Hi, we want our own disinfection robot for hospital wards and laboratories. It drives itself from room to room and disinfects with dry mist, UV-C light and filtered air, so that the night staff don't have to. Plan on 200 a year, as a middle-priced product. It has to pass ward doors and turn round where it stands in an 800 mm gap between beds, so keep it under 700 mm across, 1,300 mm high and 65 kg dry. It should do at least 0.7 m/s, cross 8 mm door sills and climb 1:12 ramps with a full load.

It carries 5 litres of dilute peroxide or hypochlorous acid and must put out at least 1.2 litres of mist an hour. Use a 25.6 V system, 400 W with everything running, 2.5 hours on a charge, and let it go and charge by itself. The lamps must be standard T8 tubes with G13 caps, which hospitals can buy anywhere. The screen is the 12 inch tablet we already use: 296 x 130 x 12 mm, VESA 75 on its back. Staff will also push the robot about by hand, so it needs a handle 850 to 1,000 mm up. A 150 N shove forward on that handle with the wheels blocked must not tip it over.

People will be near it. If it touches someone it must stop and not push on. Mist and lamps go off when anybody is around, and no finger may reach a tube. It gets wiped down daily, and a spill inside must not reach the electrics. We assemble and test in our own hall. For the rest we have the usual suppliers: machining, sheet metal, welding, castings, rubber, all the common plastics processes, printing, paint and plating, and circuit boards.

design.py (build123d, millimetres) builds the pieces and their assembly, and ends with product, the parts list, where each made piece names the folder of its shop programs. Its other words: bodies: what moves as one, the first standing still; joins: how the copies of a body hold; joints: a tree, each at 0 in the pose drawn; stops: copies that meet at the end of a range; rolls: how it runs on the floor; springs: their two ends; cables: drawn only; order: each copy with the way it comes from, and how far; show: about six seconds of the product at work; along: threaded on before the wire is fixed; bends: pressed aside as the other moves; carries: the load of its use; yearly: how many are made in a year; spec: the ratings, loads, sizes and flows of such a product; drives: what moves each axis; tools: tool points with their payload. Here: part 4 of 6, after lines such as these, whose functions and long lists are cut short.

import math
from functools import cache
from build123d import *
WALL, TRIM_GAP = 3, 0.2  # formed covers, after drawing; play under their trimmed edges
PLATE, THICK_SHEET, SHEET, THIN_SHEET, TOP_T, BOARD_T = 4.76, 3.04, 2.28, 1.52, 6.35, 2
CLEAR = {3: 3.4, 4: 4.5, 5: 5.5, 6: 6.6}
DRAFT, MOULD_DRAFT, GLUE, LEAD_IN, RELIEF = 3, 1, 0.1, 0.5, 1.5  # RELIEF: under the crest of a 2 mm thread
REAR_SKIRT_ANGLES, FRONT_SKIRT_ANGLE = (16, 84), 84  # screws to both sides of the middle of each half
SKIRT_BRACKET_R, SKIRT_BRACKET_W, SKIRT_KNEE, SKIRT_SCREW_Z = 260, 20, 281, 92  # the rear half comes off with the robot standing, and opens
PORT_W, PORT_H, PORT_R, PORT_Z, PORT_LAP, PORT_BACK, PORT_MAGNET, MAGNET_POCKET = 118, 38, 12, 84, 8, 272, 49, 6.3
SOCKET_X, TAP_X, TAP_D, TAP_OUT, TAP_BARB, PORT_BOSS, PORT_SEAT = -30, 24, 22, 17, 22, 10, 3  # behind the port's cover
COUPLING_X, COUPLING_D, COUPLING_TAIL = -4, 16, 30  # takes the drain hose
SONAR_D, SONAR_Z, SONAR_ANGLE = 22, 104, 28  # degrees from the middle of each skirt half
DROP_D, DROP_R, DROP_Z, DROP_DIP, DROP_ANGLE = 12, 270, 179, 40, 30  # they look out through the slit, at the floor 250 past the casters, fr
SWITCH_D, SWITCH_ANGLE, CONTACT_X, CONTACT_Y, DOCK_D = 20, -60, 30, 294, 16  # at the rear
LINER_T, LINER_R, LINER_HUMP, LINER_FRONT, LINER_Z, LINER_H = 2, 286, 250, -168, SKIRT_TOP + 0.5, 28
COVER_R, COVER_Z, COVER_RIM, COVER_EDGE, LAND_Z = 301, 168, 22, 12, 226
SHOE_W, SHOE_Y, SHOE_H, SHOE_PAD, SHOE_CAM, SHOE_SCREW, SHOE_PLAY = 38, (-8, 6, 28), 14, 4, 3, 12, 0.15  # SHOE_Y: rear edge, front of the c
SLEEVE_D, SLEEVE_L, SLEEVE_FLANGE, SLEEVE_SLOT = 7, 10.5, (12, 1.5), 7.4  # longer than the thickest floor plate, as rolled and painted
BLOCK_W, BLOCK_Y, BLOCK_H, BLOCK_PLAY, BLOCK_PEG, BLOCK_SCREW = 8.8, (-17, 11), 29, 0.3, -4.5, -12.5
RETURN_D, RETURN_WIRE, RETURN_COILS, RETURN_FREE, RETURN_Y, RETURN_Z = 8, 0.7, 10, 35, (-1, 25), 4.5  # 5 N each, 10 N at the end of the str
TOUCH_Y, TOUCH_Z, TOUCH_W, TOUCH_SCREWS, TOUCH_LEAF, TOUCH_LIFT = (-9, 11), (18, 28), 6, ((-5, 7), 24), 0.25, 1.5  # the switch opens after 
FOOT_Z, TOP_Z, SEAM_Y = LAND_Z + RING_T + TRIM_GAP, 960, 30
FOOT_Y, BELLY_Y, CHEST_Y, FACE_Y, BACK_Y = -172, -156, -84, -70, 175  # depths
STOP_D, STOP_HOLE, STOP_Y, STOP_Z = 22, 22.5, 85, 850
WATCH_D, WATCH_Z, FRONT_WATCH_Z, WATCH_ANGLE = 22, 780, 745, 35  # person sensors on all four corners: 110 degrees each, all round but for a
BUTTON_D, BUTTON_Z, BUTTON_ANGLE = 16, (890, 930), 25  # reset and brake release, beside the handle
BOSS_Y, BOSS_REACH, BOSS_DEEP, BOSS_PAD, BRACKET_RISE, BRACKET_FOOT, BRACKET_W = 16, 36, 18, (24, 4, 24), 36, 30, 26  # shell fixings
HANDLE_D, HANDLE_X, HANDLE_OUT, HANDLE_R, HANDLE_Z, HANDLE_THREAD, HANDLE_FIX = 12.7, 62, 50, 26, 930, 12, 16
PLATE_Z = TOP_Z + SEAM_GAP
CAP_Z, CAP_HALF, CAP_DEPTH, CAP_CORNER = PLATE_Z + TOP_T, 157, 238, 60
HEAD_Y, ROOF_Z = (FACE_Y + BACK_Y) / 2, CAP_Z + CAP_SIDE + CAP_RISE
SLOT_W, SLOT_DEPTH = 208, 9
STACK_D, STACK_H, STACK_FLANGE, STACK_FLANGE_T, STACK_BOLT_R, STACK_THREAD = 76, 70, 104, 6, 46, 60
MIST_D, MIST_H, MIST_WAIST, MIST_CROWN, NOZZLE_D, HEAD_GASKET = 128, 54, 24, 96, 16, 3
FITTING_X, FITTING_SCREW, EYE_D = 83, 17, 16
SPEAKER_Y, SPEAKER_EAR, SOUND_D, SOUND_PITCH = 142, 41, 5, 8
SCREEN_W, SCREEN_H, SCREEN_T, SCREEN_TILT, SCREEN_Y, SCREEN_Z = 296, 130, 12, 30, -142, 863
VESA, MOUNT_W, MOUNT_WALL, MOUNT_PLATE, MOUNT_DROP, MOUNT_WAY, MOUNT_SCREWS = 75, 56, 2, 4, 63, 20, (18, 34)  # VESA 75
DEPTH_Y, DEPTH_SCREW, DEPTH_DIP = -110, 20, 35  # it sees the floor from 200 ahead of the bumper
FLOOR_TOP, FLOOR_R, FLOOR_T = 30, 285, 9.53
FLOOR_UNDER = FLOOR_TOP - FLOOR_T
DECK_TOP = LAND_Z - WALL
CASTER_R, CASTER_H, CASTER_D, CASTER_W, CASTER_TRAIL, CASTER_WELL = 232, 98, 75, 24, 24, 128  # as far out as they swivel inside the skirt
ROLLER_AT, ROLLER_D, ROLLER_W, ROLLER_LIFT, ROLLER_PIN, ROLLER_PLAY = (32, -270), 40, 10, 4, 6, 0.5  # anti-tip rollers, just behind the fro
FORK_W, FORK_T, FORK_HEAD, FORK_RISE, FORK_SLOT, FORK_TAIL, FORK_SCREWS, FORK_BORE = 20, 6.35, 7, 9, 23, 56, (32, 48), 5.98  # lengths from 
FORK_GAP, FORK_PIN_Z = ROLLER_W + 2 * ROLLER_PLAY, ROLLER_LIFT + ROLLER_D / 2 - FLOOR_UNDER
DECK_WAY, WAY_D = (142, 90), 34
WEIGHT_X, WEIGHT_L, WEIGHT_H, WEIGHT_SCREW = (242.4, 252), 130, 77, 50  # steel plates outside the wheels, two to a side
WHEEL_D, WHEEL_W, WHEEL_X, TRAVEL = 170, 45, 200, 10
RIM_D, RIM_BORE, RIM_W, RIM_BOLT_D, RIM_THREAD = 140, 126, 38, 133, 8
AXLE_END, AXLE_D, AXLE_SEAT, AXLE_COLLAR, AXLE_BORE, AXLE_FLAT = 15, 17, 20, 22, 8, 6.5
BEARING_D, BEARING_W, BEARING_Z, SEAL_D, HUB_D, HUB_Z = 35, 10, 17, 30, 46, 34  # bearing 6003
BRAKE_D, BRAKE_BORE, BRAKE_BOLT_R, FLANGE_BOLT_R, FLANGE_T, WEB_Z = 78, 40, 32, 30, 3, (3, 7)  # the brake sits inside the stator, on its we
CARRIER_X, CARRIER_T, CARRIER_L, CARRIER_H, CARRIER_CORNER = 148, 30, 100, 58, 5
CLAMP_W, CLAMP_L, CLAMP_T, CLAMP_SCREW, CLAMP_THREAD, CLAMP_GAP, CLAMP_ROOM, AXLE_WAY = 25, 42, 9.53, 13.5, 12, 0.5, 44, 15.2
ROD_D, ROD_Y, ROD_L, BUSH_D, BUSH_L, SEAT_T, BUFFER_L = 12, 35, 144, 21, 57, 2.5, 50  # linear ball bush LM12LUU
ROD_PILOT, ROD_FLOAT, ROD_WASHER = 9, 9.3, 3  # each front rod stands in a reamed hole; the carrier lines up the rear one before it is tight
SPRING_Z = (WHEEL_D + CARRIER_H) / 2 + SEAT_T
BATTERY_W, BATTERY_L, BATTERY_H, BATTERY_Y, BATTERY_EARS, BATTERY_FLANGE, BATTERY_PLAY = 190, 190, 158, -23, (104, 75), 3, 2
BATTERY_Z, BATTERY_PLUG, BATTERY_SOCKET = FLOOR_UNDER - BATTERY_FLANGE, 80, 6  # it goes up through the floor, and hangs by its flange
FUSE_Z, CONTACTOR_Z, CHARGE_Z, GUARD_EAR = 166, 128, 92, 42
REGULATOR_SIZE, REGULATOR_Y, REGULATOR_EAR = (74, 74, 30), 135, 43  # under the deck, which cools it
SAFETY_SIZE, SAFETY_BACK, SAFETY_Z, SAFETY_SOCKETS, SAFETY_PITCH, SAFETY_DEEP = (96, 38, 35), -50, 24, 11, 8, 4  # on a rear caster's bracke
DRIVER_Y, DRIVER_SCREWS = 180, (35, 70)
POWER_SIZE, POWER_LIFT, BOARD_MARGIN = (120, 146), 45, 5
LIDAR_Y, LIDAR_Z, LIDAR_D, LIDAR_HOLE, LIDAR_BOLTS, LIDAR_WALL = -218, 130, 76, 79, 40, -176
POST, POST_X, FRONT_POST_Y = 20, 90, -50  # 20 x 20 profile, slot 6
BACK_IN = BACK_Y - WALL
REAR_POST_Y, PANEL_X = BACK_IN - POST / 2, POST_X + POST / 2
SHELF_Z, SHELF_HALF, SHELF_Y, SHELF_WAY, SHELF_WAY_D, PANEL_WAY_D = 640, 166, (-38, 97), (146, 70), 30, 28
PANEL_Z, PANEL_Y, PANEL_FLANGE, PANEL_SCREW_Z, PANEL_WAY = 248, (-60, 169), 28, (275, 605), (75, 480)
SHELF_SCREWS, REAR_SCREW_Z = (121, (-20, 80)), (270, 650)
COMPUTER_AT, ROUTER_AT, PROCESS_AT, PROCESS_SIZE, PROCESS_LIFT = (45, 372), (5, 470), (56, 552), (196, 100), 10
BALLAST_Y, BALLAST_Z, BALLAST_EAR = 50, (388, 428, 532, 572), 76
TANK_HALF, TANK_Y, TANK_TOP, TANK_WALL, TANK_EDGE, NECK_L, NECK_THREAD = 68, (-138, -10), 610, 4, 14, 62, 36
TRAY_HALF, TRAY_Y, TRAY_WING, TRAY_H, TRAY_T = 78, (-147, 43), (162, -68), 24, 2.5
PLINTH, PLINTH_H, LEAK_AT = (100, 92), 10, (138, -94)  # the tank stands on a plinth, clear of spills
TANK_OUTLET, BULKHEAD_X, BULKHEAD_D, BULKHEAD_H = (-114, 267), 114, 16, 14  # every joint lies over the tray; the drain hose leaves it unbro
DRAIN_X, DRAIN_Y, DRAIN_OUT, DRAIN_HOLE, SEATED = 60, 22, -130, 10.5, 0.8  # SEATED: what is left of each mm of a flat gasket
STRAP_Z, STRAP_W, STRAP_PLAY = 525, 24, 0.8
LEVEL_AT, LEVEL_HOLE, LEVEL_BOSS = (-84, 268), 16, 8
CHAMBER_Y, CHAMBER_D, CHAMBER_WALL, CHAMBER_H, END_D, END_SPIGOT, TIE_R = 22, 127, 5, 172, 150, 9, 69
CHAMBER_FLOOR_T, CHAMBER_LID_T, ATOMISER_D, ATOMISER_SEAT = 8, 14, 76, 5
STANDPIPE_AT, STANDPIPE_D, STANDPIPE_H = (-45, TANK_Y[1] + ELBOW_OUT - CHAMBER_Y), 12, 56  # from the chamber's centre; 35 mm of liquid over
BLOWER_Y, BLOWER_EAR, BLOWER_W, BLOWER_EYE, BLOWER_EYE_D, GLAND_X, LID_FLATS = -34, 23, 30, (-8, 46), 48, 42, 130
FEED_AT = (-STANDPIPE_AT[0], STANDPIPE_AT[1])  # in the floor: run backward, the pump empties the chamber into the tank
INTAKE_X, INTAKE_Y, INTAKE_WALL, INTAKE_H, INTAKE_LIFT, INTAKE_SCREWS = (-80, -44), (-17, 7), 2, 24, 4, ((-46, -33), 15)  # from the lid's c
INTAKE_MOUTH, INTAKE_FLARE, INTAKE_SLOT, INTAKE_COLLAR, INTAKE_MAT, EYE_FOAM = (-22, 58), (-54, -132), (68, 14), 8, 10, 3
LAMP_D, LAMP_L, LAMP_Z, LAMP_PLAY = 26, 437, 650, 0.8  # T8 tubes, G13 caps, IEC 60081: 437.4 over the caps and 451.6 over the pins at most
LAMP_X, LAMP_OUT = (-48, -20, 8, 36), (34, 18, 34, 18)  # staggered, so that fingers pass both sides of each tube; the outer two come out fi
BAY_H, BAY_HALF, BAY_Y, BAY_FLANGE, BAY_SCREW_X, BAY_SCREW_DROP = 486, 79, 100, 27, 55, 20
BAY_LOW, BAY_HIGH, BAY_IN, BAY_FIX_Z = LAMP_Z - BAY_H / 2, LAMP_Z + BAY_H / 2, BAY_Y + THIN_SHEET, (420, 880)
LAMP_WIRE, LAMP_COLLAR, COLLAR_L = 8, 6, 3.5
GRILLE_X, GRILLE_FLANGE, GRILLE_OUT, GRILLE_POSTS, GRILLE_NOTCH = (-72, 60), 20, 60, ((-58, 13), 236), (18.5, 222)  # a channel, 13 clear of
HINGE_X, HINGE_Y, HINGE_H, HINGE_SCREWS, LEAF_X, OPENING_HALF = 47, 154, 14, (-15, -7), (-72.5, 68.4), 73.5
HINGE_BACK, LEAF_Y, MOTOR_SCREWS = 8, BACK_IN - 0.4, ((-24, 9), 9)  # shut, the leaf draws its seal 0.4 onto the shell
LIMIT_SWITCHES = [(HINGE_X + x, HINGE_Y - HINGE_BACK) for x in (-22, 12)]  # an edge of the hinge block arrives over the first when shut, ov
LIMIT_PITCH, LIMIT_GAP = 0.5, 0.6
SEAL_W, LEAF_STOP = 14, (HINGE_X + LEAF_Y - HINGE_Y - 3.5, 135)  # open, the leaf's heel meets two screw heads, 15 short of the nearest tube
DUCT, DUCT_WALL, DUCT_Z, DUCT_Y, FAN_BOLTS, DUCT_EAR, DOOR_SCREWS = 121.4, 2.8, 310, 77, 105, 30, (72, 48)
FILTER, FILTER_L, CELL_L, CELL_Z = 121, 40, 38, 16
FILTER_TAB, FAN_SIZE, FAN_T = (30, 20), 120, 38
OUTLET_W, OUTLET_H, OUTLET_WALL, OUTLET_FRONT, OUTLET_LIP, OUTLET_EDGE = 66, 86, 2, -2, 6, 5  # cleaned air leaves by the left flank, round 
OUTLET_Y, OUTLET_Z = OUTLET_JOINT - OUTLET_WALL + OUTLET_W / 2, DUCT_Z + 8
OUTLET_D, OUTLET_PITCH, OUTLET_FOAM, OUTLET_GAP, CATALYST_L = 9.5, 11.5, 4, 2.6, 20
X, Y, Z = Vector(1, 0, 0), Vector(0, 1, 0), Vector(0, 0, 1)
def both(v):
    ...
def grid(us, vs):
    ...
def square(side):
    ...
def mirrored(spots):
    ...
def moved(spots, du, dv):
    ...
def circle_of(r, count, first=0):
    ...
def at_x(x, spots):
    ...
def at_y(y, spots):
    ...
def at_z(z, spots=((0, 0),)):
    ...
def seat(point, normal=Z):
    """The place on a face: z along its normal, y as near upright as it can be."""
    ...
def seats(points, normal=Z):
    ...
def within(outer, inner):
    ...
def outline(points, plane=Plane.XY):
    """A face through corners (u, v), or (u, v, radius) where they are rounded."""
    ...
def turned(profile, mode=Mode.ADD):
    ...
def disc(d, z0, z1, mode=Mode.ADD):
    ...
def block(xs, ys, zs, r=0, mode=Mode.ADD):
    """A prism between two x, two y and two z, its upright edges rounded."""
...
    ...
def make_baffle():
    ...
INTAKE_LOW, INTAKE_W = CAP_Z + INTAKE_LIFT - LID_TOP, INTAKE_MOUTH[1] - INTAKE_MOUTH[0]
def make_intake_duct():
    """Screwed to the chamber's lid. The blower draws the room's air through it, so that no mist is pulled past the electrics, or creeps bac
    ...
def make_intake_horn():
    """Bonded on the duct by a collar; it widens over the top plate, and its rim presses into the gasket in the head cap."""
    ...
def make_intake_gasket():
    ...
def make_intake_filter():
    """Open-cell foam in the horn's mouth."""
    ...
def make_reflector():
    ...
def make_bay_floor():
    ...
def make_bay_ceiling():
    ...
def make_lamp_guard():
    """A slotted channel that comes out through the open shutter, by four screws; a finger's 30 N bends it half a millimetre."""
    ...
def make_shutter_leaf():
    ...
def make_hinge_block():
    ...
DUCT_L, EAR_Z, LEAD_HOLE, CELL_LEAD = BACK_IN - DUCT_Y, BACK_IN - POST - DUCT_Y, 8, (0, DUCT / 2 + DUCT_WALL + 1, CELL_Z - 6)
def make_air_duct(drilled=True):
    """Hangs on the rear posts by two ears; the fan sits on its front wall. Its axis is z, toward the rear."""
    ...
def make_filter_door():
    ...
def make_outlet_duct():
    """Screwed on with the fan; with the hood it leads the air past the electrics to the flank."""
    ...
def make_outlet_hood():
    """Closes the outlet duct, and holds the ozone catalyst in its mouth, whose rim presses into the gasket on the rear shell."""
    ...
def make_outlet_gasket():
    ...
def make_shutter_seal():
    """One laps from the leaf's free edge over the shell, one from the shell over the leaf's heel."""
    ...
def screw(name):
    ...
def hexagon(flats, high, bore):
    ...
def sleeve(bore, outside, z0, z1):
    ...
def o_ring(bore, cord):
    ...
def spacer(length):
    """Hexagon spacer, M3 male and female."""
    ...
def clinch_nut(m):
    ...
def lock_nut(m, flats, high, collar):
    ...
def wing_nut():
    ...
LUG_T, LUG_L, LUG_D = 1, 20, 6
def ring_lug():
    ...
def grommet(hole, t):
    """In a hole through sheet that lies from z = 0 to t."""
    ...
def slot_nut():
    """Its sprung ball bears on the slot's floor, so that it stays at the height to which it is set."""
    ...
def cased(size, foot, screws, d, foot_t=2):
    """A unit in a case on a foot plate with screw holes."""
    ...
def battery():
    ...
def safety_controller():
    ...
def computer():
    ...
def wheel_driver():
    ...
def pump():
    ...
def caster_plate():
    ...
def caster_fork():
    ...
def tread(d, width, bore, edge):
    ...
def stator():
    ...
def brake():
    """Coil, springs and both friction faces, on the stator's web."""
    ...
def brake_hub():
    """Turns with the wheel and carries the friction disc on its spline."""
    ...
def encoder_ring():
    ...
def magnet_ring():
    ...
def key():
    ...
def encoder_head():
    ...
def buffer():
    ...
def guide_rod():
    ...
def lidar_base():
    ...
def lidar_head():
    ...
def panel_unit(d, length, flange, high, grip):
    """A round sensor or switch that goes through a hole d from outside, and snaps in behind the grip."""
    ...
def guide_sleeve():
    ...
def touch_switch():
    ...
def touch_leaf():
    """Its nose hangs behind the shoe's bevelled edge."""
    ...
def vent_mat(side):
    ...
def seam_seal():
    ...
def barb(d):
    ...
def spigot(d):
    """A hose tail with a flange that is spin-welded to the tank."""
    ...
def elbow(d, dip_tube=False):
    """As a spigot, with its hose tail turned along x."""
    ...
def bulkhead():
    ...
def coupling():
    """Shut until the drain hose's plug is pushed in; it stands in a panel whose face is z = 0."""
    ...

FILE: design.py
def sensor_boss():
    with BuildPart() as part:
        turned([(5, -TANK_WALL), *grid([LEVEL_HOLE / 2 - 0.05], (-TANK_WALL, 0)), (13, 0), (13, LEVEL_BOSS), (5, LEVEL_BOSS)])
    return part.part


def level_sensor():
    with BuildPart() as part:
        turned([(0, -17), (5, -12), (5, 0), (8, 0), (8, 10, 2), (0, 10)])
    return part.part


def drain():
    with BuildPart() as part:
        add(hexagon(16, 2, 3))
        turned([(1.5, 2), (1.5, -16), (2, -16), (2.7, -12), (2.25, -12), (2.25, -8), (5, -8), (5, 2)])
    return part.part


def tap_body():
    """A plug valve; it stands behind a panel whose face is z = 0, with a hose tail up and one down."""
    with BuildPart() as part:
        turned([(0, -TAP_OUT - 9), (13, -TAP_OUT - 9), (13, -3), (TAP_D / 2, -3), (TAP_D / 2, 5.5), (0, 5.5)])
        bosses(at_y(-TAP_BARB, [(0, -TAP_OUT)]), Y, 6, 2 * TAP_BARB)
        holes(at_z(5.5), Z, 12.06, TAP_OUT + 11.5)
        holes(at_y(TAP_BARB, [(0, -TAP_OUT)]), Y, 4, 2 * TAP_BARB)
    return part.part


def tap_plug():
    """Shut, its bore and its wing lie across the tails."""
    with BuildPart() as part:
        disc(12, -TAP_OUT - 6, 7)
        block(both(10), both(2), (5.6, 15), 1.5)
        holes(at_x(6, [(0, -TAP_OUT)]), X, 4, 12)
    return part.part


def gland():
    with BuildPart() as part:
        add(hexagon(15, 3.5, 5))
        turned([(2.5, -8), (6, -8), (6, 5.5), (8.4, 5.5), (8.4, 22, 3), (2.5, 22)])
    return part.part


def atomiser():
    with BuildPart() as part:
        turned([(0, 0), (ATOMISER_D / 2 - 0.25, 0, 1), (ATOMISER_D / 2 - 0.25, 20, 2), (0, 20)])
        holes(at_z(20, circle_of(23, 6, 30)), Z, 18, 3)
    return part.part


def blower():
    with BuildPart() as part:
        block(both(17), both(BLOWER_EAR + 6), (0, 3), 4)
        block(both(17), both(BLOWER_W / 2), (0, 45))
        bosses(at_y(BLOWER_W / 2, [BLOWER_EYE]), -Y, 76, BLOWER_W)
        holes(at_z(0), -Z, BLOWER_HOLE, 45)
        holes(at_y(BLOWER_W / 2, [BLOWER_EYE]), Y, BLOWER_EYE_D, 24)
        holes(at_z(3, blower_screws), Z, 3.8, 3)
    return part.part


def lamp():
    with BuildPart() as tube:
        disc(LAMP_D, -LAMP_L / 2, LAMP_L / 2)
        for s in both(1):
            bosses(at_z(s * LAMP_L / 2, grid(both(6.35), [0])), Z * s, 2.4, 7)
    return tube.part


def lamp_holder(high):
    """G13: the pins slide in through the slot and lock with a quarter turn. A collar keeps it from twisting, and takes its lead through the reflector."""
    with BuildPart() as holder:
        extrude(outline([(-12, 0), (12, 0), (12, high + 12, 11), (-12, high + 12, 11)], Plane.XZ), 5, both=True)
        bosses(at_z(0, [(LAMP_WIRE, 0)]), -Z, LAMP_COLLAR, COLLAR_L)
        block(both(1.4), (-2, 5), (high, high + 12), mode=Mode.SUBTRACT)
        holes(at_y(5, [(0, high)]), Y, 15.2, 7)
        holes(at_z(0), -Z, 3, 8)
        holes(at_z(-COLLAR_L, [(LAMP_WIRE, 0)]), -Z, 2.6, 5)
    return holder.part


def gearmotor():
    with BuildPart() as part:
        block((-33, 13), both(16), (0, 23), 3)
        bosses(at_x(-33, [(0, 12.5)]), -X, 24, 31)
        holes(at_z(0, motor_screws), -Z, 3, 6)
        holes(at_z(0), -Z, 6.04, 12)
    return part.part


def gearmotor_shaft():
    with BuildPart() as part:
        disc(5.98, -18, 12)
        block(both(3), (2.5, 3), (-18, -6), mode=Mode.SUBTRACT)
    return part.part


def flanged_bush():
    with BuildPart() as part:
        turned([(3.03, -3), (4.02, -3), (4.02, 0), (6, 0), (6, 2), (3.03, 2)])
    return part.part


def fan():
    with BuildPart() as part:
        block(both(FAN_SIZE / 2), both(FAN_SIZE / 2), (0, FAN_T), 6)
        disc(FAN_SIZE - 4, 0, FAN_T, Mode.SUBTRACT)
        disc(42, 0, FAN_T - 2)
        with BuildSketch():
            with PolarLocations(39, 4, 45):
                Rectangle(44, 5)
        extrude(amount=2.5)
        with PolarLocations(37, 7), Locations(Pos(0, 0, FAN_T / 2) * Rot(55, 0, 0)):
            Box(38, 30, 1.5)
        holes(at_z(FAN_T, square(FAN_BOLTS)), Z, CLEAR[4], FAN_T)
    return part.part


def catalyst():
    wide, high = OUTLET_W - 2 * (OUTLET_WALL + GLUE), OUTLET_H - 2 * OUTLET_WALL - 3
    with BuildPart() as part:
        with BuildSketch():
            RectangleRounded(wide, high, OUTLET_EDGE - OUTLET_WALL)
            with GridLocations(0, (high - 3) / 12, 1, 12):
                Rectangle(wide - 2, (high - 3) / 12 - 1, mode=Mode.SUBTRACT)
        extrude(amount=-CATALYST_L)
    return part.part


def filter_strip():
    """Foam round the filter; the duct squeezes it by a third."""
    with BuildPart() as strip:
        block(both(FILTER / 2 + 2), both(FILTER / 2 + 2), (10, 20), 4)
        block(both(FILTER / 2), both(FILTER / 2), (10, 20), 2, Mode.SUBTRACT)
    return strip.part


def cartridge(length, bars):
    """A filter or plasma cell: a frame with pleats or plates across the air."""
    with BuildPart() as part:
        block(both(FILTER / 2), both(FILTER / 2), (0, length), 2)
        with BuildSketch():
            with GridLocations(112 / bars, 0, bars, 1):
                Rectangle(112 / bars - 2, 112)
        extrude(amount=length, mode=Mode.SUBTRACT)
    return part.part


def cell_socket():
    """Snaps into the duct's roof from inside; its two sprung pins meet the plasma cell's contacts as that slides home."""
    with BuildPart() as part:
        add(panel_unit(LEAD_HOLE, 12, LEAD_HOLE + 3, 4, DUCT_WALL + 0.3))
        bosses(at_y(0, grid(both(2), [2])), -Y, 2, CELL_Z - CELL_LEAD[2])
    return part.part


def air_filter():
    with BuildPart() as part:
        add(cartridge(FILTER_L, 20))
        block(both(0.75), both(FILTER_TAB[0] / 2), (FILTER_L, FILTER_L + FILTER_TAB[1]))
    return part.part


def screen_case():
    with BuildPart() as case:
        block(both(SCREEN_W / 2), both(SCREEN_H / 2), (0, SCREEN_T), 7)
        fillet(case.faces().sort_by(Axis.Z)[0].edges(), 4)
        block(both(SCREEN_W / 2 - 14), both(SCREEN_H / 2 - 11), (SCREEN_T - 1.5, SCREEN_T), mode=Mode.SUBTRACT)
        holes(at_z(0, square(VESA)), -Z, 4, 7)
    return case.part


def screen_glass():
    with BuildPart() as glass:
        block(both(SCREEN_W / 2 - 14), both(SCREEN_H / 2 - 11), (SCREEN_T - 1.5, SCREEN_T))
    return glass.part

def depth_camera():
    with BuildPart() as camera:
        with BuildSketch(Plane.XZ):
            with Locations((0, -10)):
                RectangleRounded(78, 20, 8)
        extrude(amount=11, both=True)
        holes(at_y(-11, grid((-29, -8, 8, 29), [-10])), -Y, 9, 1)
        holes(at_z(0, grid(both(DEPTH_SCREW), [0])), Z, 3.8, 20)
        holes(at_z(-20, grid(both(DEPTH_SCREW), [0])), -Z, 8, 16)
    return camera.part


def roof_fitting(width, high):
    """A sensor case on the roof, screwed from below."""
    with BuildPart() as case:
        block(both(width / 2), both(28), (0, high), 12)
        fillet(case.faces().sort_by(Axis.Z)[-1].edges(), 7)
        holes(at_z(0, fitting_screws), -Z, 3, 7)
    return case.part


def person_sensor():
    with BuildPart() as part:
        with BuildSketch():
            Ellipse(28, 15)
        with BuildSketch(Plane.XY.offset(4)):
            Ellipse(22, 10)
        loft()
        disc(EYE_D - 0.2, -14, 0)
    return part.part


def stop_button():
    with BuildPart() as part:
        turned([(0, -42), (STOP_D / 2 - 1, -42), (STOP_D / 2 - 1, -14), (STOP_D / 2, -14), (STOP_D / 2, 0), (14, 0), (14, 4), (9, 4), (9, 9), (15, 9), (15, 20, 6), (0, 21)])
    return part.part


# ================================================================ Where things stand
SIDES = (1, -1)  # the robot's left (+x), then its right
WHEELS = [seat((s * WHEEL_X, 0, WHEEL_D / 2), X * s) * Rot(0, 0, 180) for s in SIDES]  # the axle's flat looks down
HUB_SIDES = within(WHEELS, [Rot(0, 180, 0), Location()])  # inner, then outer cover of each wheel
CARRIERS = [Pos(s * CARRIER_X, 0, WHEEL_D / 2) for s in SIDES]
RODS = within([Pos(s * CARRIER_X, 0, 0) for s in SIDES], [Pos(0, y, 0) for y in both(ROD_Y)])
CASTER_TOPS = within(CASTERS, [Pos(0, 0, CASTER_H)])
SWIVELS = [Pos(place.position) for place in CASTER_TOPS]
CASTER_WHEELS = within(SWIVELS, [seat((0, CASTER_TRAIL, CASTER_D / 2 - CASTER_H), X)])
FORKS = within(ROLLER_SPOTS, [Pos(0, 0, FLOOR_UNDER)])
ROLLERS = within(FORKS, [seat((0, 0, FORK_PIN_Z), X)])
SONARS = [skirt_seat(SONAR_ANGLE), *[REAR * skirt_seat(a) for a in both(SONAR_ANGLE)]]
CONTACTS = grid(both(CONTACT_X), [PORT_Z])
STUD_NUTS = seats(at_y(CONTACT_Y - 7.6, CONTACTS), -Y)
LUGS = within(STUD_NUTS, [Pos(0, 0, 5.2)])
TAP, COUPLING, SOCKET = seats(at_y(-PORT_BACK - 6, grid((TAP_X, COUPLING_X, SOCKET_X), [PORT_Z])), -Y)
DROP_MOUNTS = [Rot(0, 0, turn + a) for turn in (0, 180) for a in both(DROP_ANGLE)]
DROP_EYES = within(DROP_MOUNTS, [DROP_EYE])
SAFETY_FOOT = CASTERS[1] * Pos(0, 0, CASTER_TOP)
SAFETY, REGULATOR = SAFETY_FOOT * seat((0, SAFETY_BACK + SHEET, SAFETY_Z), Y), seat((0, REGULATOR_Y, DECK_TOP - PLATE), -Z)
PANEL_OUT = PANEL_X + THICK_SHEET
COMPUTER, ROUTER, PROCESS = seats(at_x(-PANEL_OUT, (COMPUTER_AT, ROUTER_AT, PROCESS_AT)), -X)
BALLASTS = seats(at_x(PANEL_OUT, grid([BALLAST_Y], BALLAST_Z)), X)
PUMP = PUMP_PLATE * Pos(0, 0, THICK_SHEET)
POWER = Pos(0, DRIVER_Y, FLOOR_TOP + POWER_LIFT)
CHAMBER, LID = Pos(0, CHAMBER_Y, TUBE_Z), Pos(0, CHAMBER_Y, LID_TOP)
DUCT_AT = seat((0, DUCT_Y, DUCT_Z), Y)
FAN = seat((0, DUCT_Y, DUCT_Z), -Y)
CELL_SOCKET = seat((0, DUCT_Y + CELL_LEAD[2], DUCT_Z + DUCT / 2), -Z)
SCREEN = MOUNT * SCREEN_BACK
CAP, ROOF = Pos(0, HEAD_Y, CAP_Z), Pos(0, HEAD_Y, ROOF_Z)
MIST = ROOF * Pos(0, 0, STACK_H + SEATED * HEAD_GASKET)
HANDLE = seat((0, BACK_Y, HANDLE_Z), Y)
SKIRT_BOSSES = [Rot(0, 0, math.degrees(math.atan2(p.Y, p.X))) * Pos(SKIRT_BOSS_R, 0, CASTER_TOP) * Rot(-90, 0, 0) for p in (place.position for place in within(CASTERS[2:], seats(at_z(0, caster_ears))))]
STRAPS = [seat((0, FRONT_POST_Y + s * POST / 2, STRAP_Z), Y * s) for s in both(1)]
BRACKETS = [Pos(s * boss_x(z), BOSS_Y, z) * Rot(0, 180 * (z > BOSS_Z[0]), 0) * Pos(0, 0, -BRACKET_RISE) for z in BOSS_Z for s in both(1)]
BOSSES = [Pos(s * boss_x(z), BOSS_Y, z) * Rot(0, 180 * (s < 0) - s * flank_lean(z), 0) for z in BOSS_Z for s in both(1)]
HOLDERS = [seat((x, BAY_IN, z), Y) * Rot(0, 0, 180 * (z > LAMP_Z)) for x, z in holder_screws]
TALL_HOLDERS, SHORT_HOLDERS = ([place for k, place in enumerate(HOLDERS) if LAMP_OUT[k // 2] == high] for high in LAMP_OUT[:2])
LAMPS = [Pos(x, BAY_IN + high, LAMP_Z) for x, high in zip(LAMP_X, LAMP_OUT)]
GRILLE = seat((0, BAY_IN + GRILLE_OUT + SHEET, LAMP_Z), -Y)
SEALS = [seat((LEAF_X[0] - 0.5, LEAF_Y + THICK_SHEET, LAMP_Z), Y), seat((LEAF_X[1] - 0.6 + SEAL_W / 2, BACK_Y, LAMP_Z), Y)]
MOTOR = Pos(HINGE_X, HINGE_Y, BAY_HIGH + THICK_SHEET)
SLOT_NUTS = {"Panel screw": [p for s in SIDES for p in seats(at_x(s * PANEL_X, panel_screws), X * s)],
             "Strap screw": within(STRAPS, seats(at_z(0, grid(both(POST_X), [0])))),
             "Pump plate screw": within([PUMP_PLATE], seats(at_z(0, pump_plate_screws))),
             "Reflector screw": seats(at_y(BACK_IN - POST, grid(both(POST_X), BAY_FIX_Z)), -Y),
             "Duct screw": seats(at_y(BACK_IN - POST, moved(duct_ears, 0, DUCT_Z)), -Y),
             "Rear shell screw": seats(at_y(BACK_IN, grid(both(POST_X), REAR_SCREW_Z)), Y),
             "Handle plate screw": seats(at_y(BACK_IN, moved(handle_screws, 0, HANDLE_Z)), Y)}


def on(places, spots, z, normal=Z):
    """Screws at spots of each place, their heads bearing at height z of it."""
    return within(places, seats(at_z(z, spots), normal))


def raised(places, z):
    return within(places, [Pos(0, 0, z)])


HERE, FLOOR, DECK = [Location()], [Pos(0, 0, FLOOR_TOP)], [Pos(0, 0, DECK_TOP)]
# Metric screws carry a thread-locking patch, which their names leave out
SCREWS = {
    "Caster screw": ("ISO7380 M5x10", on(CASTER_TOPS, caster_bolts, -4, -Z)),
    "Caster foot screw": ("ISO7380 M4x8", on(CASTERS, caster_feet, FLOOR_TOP + SHEET)),
    "Roller fork screw": ("ISO10642 M5x12", on(FORKS, fork_screws, -FORK_T, -Z)),
    "Hub screw": ("ISO7380 M3x10", on(HUB_SIDES, rim_screws, WHEEL_W / 2)),
    "Flange screw": ("ISO7380 M3x8", on(HUB_SIDES, flange_screws, WHEEL_W / 2)),
    "Brake screw": ("ISO7380 M3x8", on(WHEELS, brake_screws, WEB_Z[1])),
    "Clamp screw": ("ISO4762 M6x20", on(CARRIERS, clamp_screws, -AXLE_FLAT - CLAMP_T, -Z)),
    "Rod foot screw": ("ISO7380 M6x20", on(FLOOR, guide_rods, -FLOOR_T - ROD_WASHER, -Z)),
    "Bridge screw": ("ISO7380 M6x16", raised(RODS, FLOOR_TOP + ROD_L + TOP_T)),
    "Base post screw": ("ISO7380 M5x20", on(FLOOR, base_posts, -FLOOR_T, -Z)),
    "Liner post screw": ("ISO7380 M4x16", on(FLOOR, liner_posts, -FLOOR_T, -Z)),
    "Weight screw": ("ISO7380 M4x16", on(FLOOR, weight_feet, -FLOOR_T, -Z)),
    "Skirt screw": ("TAPPING 4.2x16", on(CASTER_TOPS[2:], caster_ears, 0, -Z)),
    "Shoe screw": ("TAPPING 4.2x25", on(GUIDES, shoe_screws, SHOE_PLAY - SLEEVE_L - SLEEVE_FLANGE[1], -Z)),
    "Switch block screw": ("TAPPING 4.2x19", on(GUIDES, [(0, BLOCK_SCREW)], -FLOOR_T, -Z)),
    "Bumper switch screw": ("TAPPING 2.9x13", within(GUIDES, seats(at_x(BLOCK_W / 2 + TOUCH_W, touch_screws), X))),
    "Skirt foot screw": ("ISO7380 M4x8", on(SKIRT_BRACKETS, skirt_feet, FLOOR_TOP + SHEET)),
    "Front skirt screw": ("ISO7380 M4x8", [skirt_seat(a, SKIRT_SCREW_Z) for a in both(FRONT_SKIRT_ANGLE)]),
    "Rear skirt screw": ("ISO7380 M4x8", [REAR * skirt_seat(s * a, SKIRT_SCREW_Z) for a in REAR_SKIRT_ANGLES for s in both(1)]),
    "Battery screw": ("ISO7380 M4x8", on(HERE, moved(battery_ears, 0, BATTERY_Y), BATTERY_Z, -Z)),
    "Guard screw": ("ISO7380 M4x6", on(FLOOR, moved(guard_feet, 0, BATTERY_Y), THIN_SHEET)),
    "Switchgear screw": ("ISO7380 M3x6", seats(at_y(GUARD_BACK + 3, guard_ears), Y)),
    "Controller screw": ("ISO7380 M4x6", on([SAFETY_FOOT], caster_ears, -SHEET, -Z) + on([SAFETY], safety_ears, 2)),
    "Regulator screw": ("ISO7380 M4x6", on([REGULATOR], regulator_ears, 2)),
    "Driver screw": ("ISO7380 M4x6", on(FLOOR, moved(driver_screws, 0, DRIVER_Y), 2)),
    "Board screw": ("ISO7380 M3x6", on([POWER], power_screws, BOARD_T) + on([PROCESS], process_screws, PROCESS_LIFT + BOARD_T)),
    "Lidar screw": ("ISO7380 M3x8", on([Pos(0, LIDAR_Y, LIDAR_Z)], square(LIDAR_BOLTS), -SHEET, -Z)),
    "Lidar foot screw": ("ISO7380 M4x8", on(FLOOR, lidar_feet, SHEET)),
    "Liner screw": ("ISO7380 M4x8", on(HERE, liner_posts, LINER_Z + LINER_T)),
    "Deck screw": ("ISO10642 M5x16", on(DECK, base_posts, 0)),
    "Tower foot screw": ("ISO7380 M5x16", on(DECK, tower_posts, -PLATE, -Z)),
    "Ring screw": ("ISO7380 M4x18", on(HERE, ring_screws, RING_TOP)),
    "Bracket screw": ("ISO7380 M3x6", on(BRACKETS, bracket_feet, SHEET)),
    "Boss screw": ("TAPPING 4.2x16", within(BRACKETS, [seat((0, SHEET, BRACKET_RISE), Y)])),
    "Duct screw": ("ISO7380 M4x8", raised(SLOT_NUTS["Duct screw"], 3)),
    "Fan screw": ("TAPPING 4.2x55", on([FAN], square(FAN_BOLTS), FAN_T + 2 * OUTLET_WALL)),
    "Panel screw": ("ISO7380 M4x8", raised(SLOT_NUTS["Panel screw"], THICK_SHEET)),
    "Strap screw": ("ISO7380 M4x6", raised(SLOT_NUTS["Strap screw"], THIN_SHEET)),
    "Reflector screw": ("ISO7380 M4x6", raised(SLOT_NUTS["Reflector screw"], THIN_SHEET)),
    "Rear shell screw": ("ISO7380 M4x8", raised(SLOT_NUTS["Rear shell screw"], WALL)),
    "Computer screw": ("ISO7380 M3x5", on([COMPUTER], computer_screws, 2)),
    "Router screw": ("ISO7380 M3x5", on([ROUTER], router_screws, 2)),
    "Ballast screw": ("ISO7380 M3x5", on(BALLASTS, ballast_screws, 2)),
    "Pump screw": ("ISO7380 M3x5", on([PUMP], pump_screws, 2)),
    "Pump plate screw": ("ISO7380 M4x8", raised(SLOT_NUTS["Pump plate screw"], THICK_SHEET)),
    "Shelf screw": ("ISO7380 M3x6", on(HERE, shelf_screws, SHELF_TOP)),
    "Tie rod": ("ROD M4x215", on([LID], tie_rods, 10)),
    "Blower screw": ("TAPPING 3.5x13", on([LID], moved(blower_screws, 0, BLOWER_Y) + intake_screws, 3)),
    "Bay screw": ("ISO7380 M3x5", seats(at_y(BAY_Y, bay_screws), -Y)),
    "Guard post screw": ("ISO7380 M4x8", on([GRILLE], grille_posts, SHEET + GRILLE_OUT + THIN_SHEET)),
    "Lamp guard screw": ("ISO7380 M4x8", on([GRILLE], grille_posts, 0, -Z)),
    "Shutter stop": ("ISO4762 M4x5", on(HERE, [LEAF_STOP], BAY_LOW) + on(HERE, [LEAF_STOP], BAY_HIGH, -Z)),
    "Holder screw": ("ISO7380 M3x8", seats(at_y(BAY_Y, holder_screws), -Y)),
    "Motor screw": ("ISO7380 M3x8", on([MOTOR], motor_screws, -THICK_SHEET, -Z)),
    "Hinge set screw": ("ISO4026 M4x12", [seat((HINGE_X, HINGE_Y + r + 12, z + HINGE_H / 2), Y) for r, z in zip((3, 2.5), HINGE_Z)]),
    "Leaf screw": ("ISO7380 M4x10", seats(at_y(LEAF_Y + THICK_SHEET, leaf_screws), Y)),
    "Top plate screw": ("ISO7380 M5x16", on(HERE, tower_posts, CAP_Z)),
    "Stop bracket screw": ("ISO7380 M4x8", on([STOP_BRACKET], stop_bracket_screws, -THICK_SHEET, -Z)),
    "Roof post screw": ("ISO7380 M4x12", on([CAP], stack_screws, 0, -Z)),
    "Roof bridge screw": ("ISO7380 M4x10", on(HERE, span_screws, CAP_Z + PLATE)),
    "Speaker screw": ("ISO7380 M3x8", on(HERE, grid(both(SPEAKER_EAR), [SPEAKER_Y]), CAP_Z + 2)),
    "Fitting screw": ("ISO7380 M3x8", on([ROOF * Pos(x, 0) for x in both(FITTING_X)], fitting_screws, -WALL, -Z)),
    "Stack screw": ("ISO7380 M4x16", on([ROOF], stack_screws, STACK_FLANGE_T)),
    "Screen screw": ("ISO7380 M4x10", on([SCREEN], square(VESA), -MOUNT_PLATE, -Z)),
    "Camera screw": ("TAPPING 3.5x13", on([MOUNT * DEPTH], grid(both(DEPTH_SCREW), [0]), -4, -Z)),
    "Mount screw": ("TAPPING 4.2x16", seats(at_y(FACE_Y + WALL + 0.03, moved(mount_screws, 0, SCREEN_Z)), Y)),
    "Handle screw": ("ISO10642 M6x16", on([HANDLE], handle_ends, 0, -Z)),
    "Handle plate screw": ("ISO7380 M4x14", raised(SLOT_NUTS["Handle plate screw"], WALL + TOP_T)),
    "Door screw": ("TAPPING 4.2x19", seats(at_y(BACK_Y + 3, moved(door_screws, 0, DUCT_Z)), Y)),
}


def copies(piece, places):
    return [place * piece for place in places]


def screws(name):
    return copies(screw(SCREWS[name][0]), SCREWS[name][1])


if __name__ == "__main__":
    assembly = Compound(children=[
        FLOOR[0] * make_floor_plate(),  # Floor plate-1
        *copies(make_caster_bracket(), raised(CASTERS, FLOOR_TOP)),  # Caster bracket
        *copies(clinch_nut(5), on(CASTER_TOPS, caster_bolts, SHEET)),  # Caster nut
        *copies(caster_plate(), CASTER_TOPS),  # Caster plate
        *copies(caster_fork(), SWIVELS),  # Caster fork
        *copies(tread(CASTER_D, CASTER_W, 8.1, 4), CASTER_WHEELS),  # Caster wheel
        *copies(make_roller_fork(), FORKS),  # Roller fork
        *copies(sleeve(0, ROLLER_PIN, 0, FORK_W), raised(ROLLERS, -FORK_W / 2)),  # Roller pin
        *copies(tread(ROLLER_D, ROLLER_W, ROLLER_PIN + 0.2, 2), ROLLERS),  # Anti-tip roller
        *copies(make_axle(), WHEELS),  # Axle
        *copies(key(), WHEELS),  # Key
        *copies(stator(), WHEELS),  # Stator
        *copies(encoder_head(), WHEELS),  # Encoder head
        *copies(encoder_ring(), WHEELS),  # Encoder ring
        *copies(brake(), WHEELS),  # Brake
        *copies(brake_hub(), WHEELS),  # Brake hub
        *copies(magnet_ring(), WHEELS),  # Magnet ring
        *copies(make_rim(), WHEELS),  # Rim
        *copies(tread(WHEEL_D, WHEEL_W, RIM_D + 0.05, 7), WHEELS),  # Tyre
        *copies(make_hub_cover(), HUB_SIDES),  # Hub cover
        *copies(sleeve(AXLE_D, 22.8, 0, BEARING_W), raised(HUB_SIDES, BEARING_Z)),  # Bearing inner ring
        *copies(sleeve(23, BEARING_D, 0, BEARING_W), raised(HUB_SIDES, BEARING_Z)),  # Bearing outer ring
        *copies(sleeve(AXLE_D - 0.4, SEAL_D + 0.2, HUB_Z - 5, HUB_Z), HUB_SIDES[::2]),  # Shaft seal
        *copies(sleeve(0, SEAL_D + 0.2, HUB_Z - 5, HUB_Z), HUB_SIDES[1::2]),  # Hub plug
        *copies(make_carrier(), CARRIERS),  # Carrier
        *copies(make_axle_clamp(), raised(CARRIERS, -AXLE_FLAT)),  # Axle clamp
        *copies(sleeve(ROD_D + 0.04, BUSH_D - 0.03, *both(BUSH_L / 2)), raised(RODS, WHEEL_D / 2)),  # Guide bush
        *copies(guide_rod(), raised(RODS, FLOOR_TOP)),  # Guide rod
        *copies(sleeve(6.4, 17, 0, ROD_WASHER), on(FLOOR, guide_rods, -FLOOR_T, -Z)),  # Rod washer
        *copies(sleeve(ROD_D - 0.3, 24, FLOOR_TOP, (WHEEL_D - CARRIER_H) / 2 - TRAVEL), RODS),  # Rebound stop
        *copies(sleeve(ROD_D + 1, 24, 0, SEAT_T), raised(RODS, SPRING_Z - SEAT_T)),  # Spring seat
        *copies(make_spring(), raised(RODS, SPRING_Z)),  # Spring
        *copies(make_bridge(), [Pos(s * CARRIER_X, 0, FLOOR_TOP + ROD_L) for s in SIDES]),  # Bridge
        *copies(buffer(), [Pos(s * CARRIER_X, 0, FLOOR_TOP + ROD_L) for s in SIDES]),  # Bump stop
        *copies(make_base_post(), on(FLOOR, base_posts, 0)),  # Base post
        *copies(make_liner_post(), on(FLOOR, liner_posts, 0)),  # Liner post
        *copies(make_skirt_bracket(), raised(SKIRT_BRACKETS, FLOOR_TOP)),  # Skirt bracket
        *copies(make_trim_weight(), on(FLOOR, mirrored(grid(WEIGHT_X, [0])), 0)),  # Trim weight
        Pos(0, BATTERY_Y, BATTERY_Z) * battery(),  # Battery-1
        Pos(0, BATTERY_Y, FLOOR_TOP) * make_battery_guard(),  # Battery guard-1
        *copies(clinch_nut(3), seats(at_y(GUARD_BACK - THIN_SHEET, guard_ears), -Y)),  # Clinch nut
        SAFETY_FOOT * make_controller_bracket(),  # Controller bracket-1
        SAFETY * safety_controller(),  # Safety controller-1
        seat((0, GUARD_BACK, FUSE_Z), Y) * cased((70, 24, 24), (94, 14), grid(both(GUARD_EAR), [0]), CLEAR[3], 3),  # Main fuse-1
        seat((0, GUARD_BACK, CONTACTOR_Z), Y) * cased((68, 38, 30), (94, 16), grid(both(GUARD_EAR), [0]), CLEAR[3], 3),  # Contactor-1
        seat((0, GUARD_BACK, CHARGE_Z), Y) * cased((70, 24, 20), (94, 14), grid(both(GUARD_EAR), [0]), CLEAR[3], 3),  # Charge fuse-1
        Pos(0, DRIVER_Y, FLOOR_TOP) * wheel_driver(),  # Wheel driver-1
        *copies(spacer(POWER_LIFT), on([POWER], power_screws, -POWER_LIFT)),  # Long spacer
        POWER * make_power_board(),  # Power board-1
        FLOOR[0] * make_lidar_bracket(),  # Lidar bracket-1

        Pos(0, LIDAR_Y, LIDAR_Z) * lidar_base(),  # Lidar base-1
        Pos(0, LIDAR_Y, LIDAR_Z) * lidar_head(),  # Lidar head-1
        Location() * make_front_skirt(),  # Front skirt-1
        REAR * make_rear_skirt(),  # Rear skirt-1
        Location() * make_port_bezel(),  # Port bezel-1
        SOCKET * panel_unit(16, 20, 21, 3, 3.2),  # Service socket-1
        TAP * tap_body(),  # Drain tap-1
        TAP * tap_plug(),  # Drain tap plug-1
        TAP * hexagon(27, 5, TAP_D),  # Drain tap nut-1
        COUPLING * coupling(),  # Drain coupling-1
        COUPLING * Pos(0, 0, -7) * hexagon(20, 4, COUPLING_D),  # Drain coupling nut-1
        Location() * make_port_cover(),  # Port cover-1
        *copies(sleeve(0, 6, 0, 3), seats(port_magnets, Y) + seats(port_magnets, -Y)),  # Magnet
        REAR * make_contact_block(),  # Contact block-1
        *copies(make_charge_contact(), seats(at_y(CONTACT_Y, CONTACTS), Y)),  # Charge contact
        *copies(sleeve(6.4, 18, 0, 1.6), seats(at_y(CONTACT_Y - 6, CONTACTS), -Y)),  # Contact washer
        *copies(hexagon(10, 5.2, 6), STUD_NUTS),  # Stud nut
        *copies(ring_lug(), LUGS),  # Ring lug
        *copies(sleeve(6.4, 12, 0, 0.5), raised(LUGS, LUG_T)),  # Spring washer
        *copies(lock_nut(6, 10, 5.2, 1.8), raised(LUGS, LUG_T + 0.5)),  # Contact nut
        seat((0, CONTACT_Y, PORT_Z), Y) * panel_unit(DOCK_D, 18, 19, 2, 3.2),  # Dock receiver-1
        *copies(panel_unit(SONAR_D, 20, 27, 2, WALL + 0.2), SONARS),  # Range sensor
        REAR * skirt_seat(SWITCH_ANGLE) * panel_unit(SWITCH_D, 20, 23, 2.5, WALL + 0.2),  # Main switch-1
        *copies(make_bumper(), [Location(), REAR]),  # Bumper
        *copies(make_middle_shoe(), GUIDES[::3]),  # Middle shoe
        *copies(make_left_shoe(), GUIDES[1::3]),  # Left shoe
        *copies(make_right_shoe(), GUIDES[2::3]),  # Right shoe
        *copies(guide_sleeve(), on(GUIDES, shoe_screws, SHOE_PLAY, -Z)),  # Guide sleeve
        *copies(make_switch_block(), GUIDES),  # Switch block
        *copies(make_bumper_spring(), within(GUIDES, [seat((0, RETURN_Y[0], RETURN_Z), Y)])),  # Bumper spring
        *copies(touch_switch(), GUIDES),  # Bumper switch
        *copies(touch_leaf(), GUIDES),  # Bumper switch leaf
        Pos(0, 0, LINER_Z) * make_slit_liner(),  # Slit liner-1
        DECK[0] * make_deck(),  # Deck-1
        *copies(grommet(WAY_D, PLATE), on(DECK, mirrored([DECK_WAY]), -PLATE)),  # Deck grommet
        REGULATOR * cased(REGULATOR_SIZE, (98, 30), regulator_ears, CLEAR[4]),  # Regulator-1
        Location() * make_base_cover(),  # Base cover-1
        *copies(make_drop_mount(), DROP_MOUNTS),  # Drop mount
        *copies(panel_unit(DROP_D, 18, 15, 1.5, WALL + 0.1), DROP_EYES),  # Drop sensor
        Pos(0, 0, LAND_Z) * make_foot_ring(),  # Foot ring-1
        *copies(make_tower_post(), on(DECK, tower_posts, 0)),  # Tower post
        *copies(slot_nut(), [p for group in SLOT_NUTS.values() for p in group]),  # Slot nut
        Pos(PANEL_X, 0, 0) * make_ballast_panel(),  # Ballast panel-1
        Pos(-PANEL_X, 0, 0) * make_control_panel(),  # Control panel-1
        *copies(grommet(PANEL_WAY_D, THICK_SHEET), [seat((s * PANEL_X, *PANEL_WAY), X * s) for s in SIDES]),  # Panel grommet
        COMPUTER * computer(),  # Computer-1
        ROUTER * cased((70, 48, 22), (92, 16), router_screws, CLEAR[3]),  # Router-1
        *copies(spacer(PROCESS_LIFT), on([PROCESS], process_screws, 0)),  # Short spacer
        PROCESS * Pos(0, 0, PROCESS_LIFT) * make_process_board(),  # Process board-1
        *copies(cased((138, 32, 22), (164, 22), ballast_screws, CLEAR[3]), BALLASTS),  # Ballast
        PUMP_PLATE * make_pump_plate(),  # Pump plate-1
        PUMP * pump(),  # Pump-1
        DECK[0] * make_drip_tray(),  # Drip tray-1
        DECK[0] * Pos(*LEAK_AT, TRAY_T) * sleeve(0, 30, 0, 12),  # Leak sensor-1
        *copies(sleeve(10, 16, 0, 1), on(DECK, drains, TRAY_T + (SEATED - 1) / 2)),  # Drain gasket
        *copies(drain(), on(DECK, drains, TRAY_T + SEATED)),  # Drain
        DECK[0] * Pos(*BULKHEAD_AT, TRAY_T + (SEATED - 1) / 2) * sleeve(BULKHEAD_D, 20, 0, 1),  # Bulkhead gasket-1
        DECK[0] * Pos(*BULKHEAD_AT, TRAY_T + SEATED) * bulkhead(),  # Bulkhead-1
        Location() * make_tank(),  # Tank-1
        FILLER * make_filler_neck(),  # Filler neck-1
        FILLER * Pos(0, 0, -CAP_SQUEEZE / 2) * sleeve(NECK_THREAD - 2, 44, NECK_TOP, NECK_TOP + CAP_GASKET),  # Cap gasket-1
        FILLER * make_filler_cap(),  # Filler cap-1
        FEED_PORT * elbow(4.5, dip_tube=True),  # Feed spigot-1
        RETURN_PORT * elbow(8.5),  # Return spigot-1
        DRAIN_PORT * spigot(6),  # Drain spigot-1
        LEVEL * sensor_boss(),  # Sensor boss-1
        LEVEL * Pos(0, 0, LEVEL_BOSS) * level_sensor(),  # Level sensor-1
        CHAMBER * seat((*FEED_AT, -CHAMBER_FLOOR_T), -Z) * barb(4.5),  # Feed barb-1
        STRAPS[0] * make_front_strap(),  # Front strap-1
        STRAPS[1] * make_rear_strap(),  # Rear strap-1
        Pos(0, 0, SHELF_Z) * make_shelf(),  # Shelf-1
        *copies(grommet(SHELF_WAY_D, THICK_SHEET), on(HERE, mirrored([SHELF_WAY]), SHELF_Z)),  # Shelf grommet
        CHAMBER * make_chamber_floor(),  # Chamber floor-1
        CHAMBER * Pos(*STANDPIPE_AT) * make_standpipe(),  # Standpipe-1
        CHAMBER * Pos(0, 0, END_SPIGOT - ATOMISER_SEAT) * atomiser(),  # Atomiser-1
        *copies(o_ring(114, 3), [CHAMBER * Pos(0, 0, z) for z in (4.1, CHAMBER_H - 4.1)]),  # Chamber O-ring
        CHAMBER * make_chamber_tube(),  # Chamber tube-1
        CHAMBER * Pos(0, 0, CHAMBER_H) * make_chamber_lid(),  # Chamber lid-1
        *copies(lock_nut(4, 7, 3.2, 1.8), on([Pos(0, CHAMBER_Y, SHELF_Z)], tie_rods, 0, -Z)),  # Tie nut
        *copies(wing_nut(), on([LID], tie_rods, 0)),  # Wing nut
        Pos(0, HEAD_Y, RISER_Z) * make_riser(),  # Riser-1
        Pos(0, HEAD_Y, RISER_Z) * make_baffle(),  # Baffle-1
        LID * Pos(0, BLOWER_Y) * blower(),  # Blower-1
        LID * seat((BLOWER_EYE[0], (BLOWER_Y + BLOWER_W / 2 + INTAKE_Y[0]) / 2, BLOWER_EYE[1]), Y) * sleeve(BLOWER_EYE_D, BLOWER_EYE_D + 12, *both(EYE_FOAM / 2)),  # Blower seal-1
        LID * make_intake_duct(),  # Intake duct-1
        LID * make_intake_horn(),  # Intake horn-1
        LID * seat((INTAKE_FLARE[1] - 2, sum(INTAKE_MOUTH) / 2, INTAKE_LOW + INTAKE_H / 2), -X) * make_intake_filter(),  # Intake filter-1
        CAP * INTAKE * Pos(0, 0, -WALL - OUTLET_FOAM) * make_intake_gasket(),  # Intake gasket-1
        LID * Pos(GLAND_X, 0) * gland(),  # Gland-1
        Location() * make_reflector(),  # Reflector-1
        Pos(0, 0, BAY_LOW) * make_bay_floor(),  # Bay floor-1
        Pos(0, 0, BAY_HIGH) * make_bay_ceiling(),  # Bay ceiling-1
        *copies(lamp_holder(LAMP_OUT[0]), TALL_HOLDERS),  # Tall lamp holder
        *copies(lamp_holder(LAMP_OUT[1]), SHORT_HOLDERS),  # Lamp holder
        *copies(lamp(), LAMPS),  # UV lamp
        *copies(make_guard_post(), on([GRILLE], grille_posts, SHEET)),  # Guard post
        GRILLE * make_lamp_guard(),  # Lamp guard-1
        *copies(flanged_bush(), [seat((HINGE_X, HINGE_Y, BAY_LOW)), seat((HINGE_X, HINGE_Y, BAY_HIGH), -Z)]),  # Shutter bush
        *copies(sleeve(0, 5, -18, 0), on(HERE, LIMIT_SWITCHES, HINGE_Z[0] - LIMIT_GAP)),  # Limit switch
        *copies(hexagon(8, 2.5, 5), on(HERE, LIMIT_SWITCHES, BAY_LOW - THICK_SHEET, -Z)),  # Limit switch nut
        MOTOR * gearmotor(),  # Shutter motor-1
        MOTOR * gearmotor_shaft(),  # Shutter motor shaft-1
        *copies(make_hinge_block(), [Pos(HINGE_X, HINGE_Y, z) for z in HINGE_Z]),  # Hinge block
        Pos(HINGE_X, HINGE_Y, HINGE_Z[0] + HINGE_H - 20) * sleeve(0, 6, 0, 20),  # Shutter pin-1
        Pos(0, LEAF_Y, LAMP_Z) * make_shutter_leaf(),  # Shutter leaf-1
        *copies(make_shutter_seal(), SEALS),  # Shutter seal
        DUCT_AT * make_air_duct(),  # Air duct-1
        CELL_SOCKET * cell_socket(),  # Cell socket-1
        FAN * fan(),  # Fan-1
        Location() * make_outlet_duct(),  # Outlet duct-1
        Location() * make_outlet_hood(),  # Outlet hood-1
        seat((OUTLET.position.X - 11, OUTLET_Y, OUTLET_Z), X) * catalyst(),  # Catalyst-1
        OUTLET * Pos(0, 0, -WALL - OUTLET_FOAM) * make_outlet_gasket(),  # Outlet gasket-1
        DUCT_AT * Pos(0, 0, CELL_Z) * cartridge(CELL_L, 8),  # Plasma cell-1
        DUCT_AT * Pos(0, 0, CELL_Z + CELL_L) * air_filter(),  # Filter-1
        DUCT_AT * Pos(0, 0, CELL_Z + CELL_L) * filter_strip(),  # Filter strip-1
        seat((0, BACK_Y, DUCT_Z), Y) * make_filter_door(),  # Filter door-1
        *copies(make_shell_bracket(), BRACKETS),  # Shell bracket
        *copies(make_shell_boss(), BOSSES + SKIRT_BOSSES),  # Shell boss
        Location() * make_front_shell(),  # Front shell-1
        WINDOW * Pos(0, 0, -0.2) * make_window(),  # Window-1
        MOUNT * make_screen_mount(),  # Screen mount-1
        SCREEN * screen_case(),  # Screen-1
        SCREEN * screen_glass(),  # Screen glass-1
        MOUNT * DEPTH * depth_camera(),  # Depth camera-1
        Location() * make_rear_shell(),  # Rear shell-1
        Location() * vent_mat(1),  # Left vent mat-1
        Location() * vent_mat(-1),  # Right vent mat-1
        *copies(seam_seal(), [Pos(0, SEAM_Y) * turn for turn in (Location(), REAR)]),  # Seam seal
        STOP * stop_button(),  # Stop button-1
        STOP * Pos(0, 0, -WALL - 5) * hexagon(27, 5, STOP_D),  # Stop button nut-1
        STOP_BRACKET * make_stop_bracket(),  # Stop bracket-1
        BUTTONS[0] * panel_unit(BUTTON_D, 22, 19, 2, WALL + 0.9),  # Reset button-1
        BUTTONS[1] * panel_unit(BUTTON_D, 22, 19, 2, WALL + 0.9),  # Release button-1
        *copies(panel_unit(WATCH_D, 22, 27, 3, WALL + 1.4), WATCHES + FRONT_WATCHES),  # Presence sensor
        HANDLE * Pos(0, 0, TOP_T) * make_handle(),  # Handle-1
        HANDLE * make_handle_plate(),  # Handle plate-1
        Pos(0, 0, PLATE_Z) * make_top_plate(),  # Top plate-1
        Pos(0, FACE_Y + SLOT_DEPTH - GLUE, PLATE_Z) * make_vent_filter(),  # Vent filter-1
        Pos(0, SPEAKER_Y, CAP_Z) * cased((70, 32, 18), (92, 14), grid(both(SPEAKER_EAR), [0]), CLEAR[3]),  # Speaker-1
        Pos(0, 0, CAP_Z) * make_roof_bridge(),  # Roof bridge-1
        *copies(make_roof_post(), on([CAP], stack_screws, PLATE)),  # Roof post
        CAP * make_head_cap(),  # Head cap-1
        CAP * EYE * person_sensor(),  # Person sensor-1
        ROOF * Pos(-FITTING_X, 0) * roof_fitting(54, 52),  # Head camera-1
        ROOF * seat((-FITTING_X + 6, -28, 30), -Y) * sleeve(0, 30, 0, 6),  # Head camera lens-1
        ROOF * Pos(FITTING_X, 0) * roof_fitting(54, 18),  # Air sensor-1
        ROOF * Pos(0, 0, 1.6) * o_ring(44, 2.5),  # Riser O-ring-1
        ROOF * make_stack(),  # Stack-1
        MIST * Pos(0, 0, -(1 + SEATED) * HEAD_GASKET / 2) * sleeve(STACK_THREAD + 1, STACK_D - 2, 0, HEAD_GASKET),  # Head gasket-1
        MIST * make_mist_head(),  # Mist head-1
        *copies(make_nozzle(), within([MIST], NOZZLES)),  # Nozzle
        *screws("Caster screw"),  # Caster screw
        *screws("Caster foot screw"),  # Caster foot screw
        *screws("Roller fork screw"),  # Roller fork screw
        *screws("Hub screw"),  # Hub screw
        *screws("Flange screw"),  # Flange screw
        *screws("Brake screw"),  # Brake screw
        *screws("Clamp screw"),  # Clamp screw
        *screws("Rod foot screw"),  # Rod foot screw
        *screws("Bridge screw"),  # Bridge screw
        *screws("Base post screw"),  # Base post screw
        *screws("Liner post screw"),  # Liner post screw
        *screws("Weight screw"),  # Weight screw
        *screws("Skirt screw"),  # Skirt screw
        *screws("Shoe screw"),  # Shoe screw
        *screws("Switch block screw"),  # Switch block screw
        *screws("Bumper switch screw"),  # Bumper switch screw
        *screws("Skirt foot screw"),  # Skirt foot screw
        *screws("Front skirt screw"),  # Front skirt screw
        *screws("Rear skirt screw"),  # Rear skirt screw
        *screws("Battery screw"),  # Battery screw
        *screws("Guard screw"),  # Guard screw
        *screws("Switchgear screw"),  # Switchgear screw
        *screws("Controller screw"),  # Controller screw
        *screws("Regulator screw"),  # Regulator screw
        *screws("Driver screw"),  # Driver screw
        *screws("Board screw"),  # Board screw
        *screws("Lidar screw"),  # Lidar screw
        *screws("Lidar foot screw"),  # Lidar foot screw
        *screws("Liner screw"),  # Liner screw
        *screws("Deck screw"),  # Deck screw
        *screws("Tower foot screw"),  # Tower foot screw
        *screws("Ring screw"),  # Ring screw
        *screws("Bracket screw"),  # Bracket screw
        *screws("Boss screw"),  # Boss screw
        *screws("Duct screw"),  # Duct screw
        *screws("Fan screw"),  # Fan screw
        *screws("Panel screw"),  # Panel screw
        *screws("Strap screw"),  # Strap screw
        *screws("Reflector screw"),  # Reflector screw
        *screws("Rear shell screw"),  # Rear shell screw
        *screws("Computer screw"),  # Computer screw
        *screws("Router screw"),  # Router screw
        *screws("Ballast screw"),  # Ballast screw
        *screws("Pump screw"),  # Pump screw
        *screws("Pump plate screw"),  # Pump plate screw
        *screws("Shelf screw"),  # Shelf screw
        *screws("Tie rod"),  # Tie rod
        *screws("Blower screw"),  # Blower screw
        *screws("Bay screw"),  # Bay screw
        *screws("Guard post screw"),  # Guard post screw
        *screws("Lamp guard screw"),  # Lamp guard screw
        *screws("Shutter stop"),  # Shutter stop
        *screws("Holder screw"),  # Holder screw
        *screws("Motor screw"),  # Motor screw
        *screws("Hinge set screw"),  # Hinge set screw
        *screws("Leaf screw"),  # Leaf screw
        *screws("Top plate screw"),  # Top plate screw
        *screws("Stop bracket screw"),  # Stop bracket screw
        *screws("Roof post screw"),  # Roof post screw
        *screws("Roof bridge screw"),  # Roof bridge screw
        *screws("Speaker screw"),  # Speaker screw
        *screws("Fitting screw"),  # Fitting screw
        *screws("Stack screw"),  # Stack screw
        *screws("Screen screw"),  # Screen screw
        *screws("Camera screw"),  # Camera screw
        *screws("Mount screw"),  # Mount screw
        *screws("Handle screw"),  # Handle screw
        *screws("Handle plate screw"),  # Handle plate screw
        *screws("Door screw"),  # Door screw
    ])


# ================================================================ The product
def names(piece, first, last=None):
    """Copies 1 to first of a piece, or first to last."""
    return [f"{piece}-{k}" for k in (range(first, last + 1) if last else range(1, first + 1))]
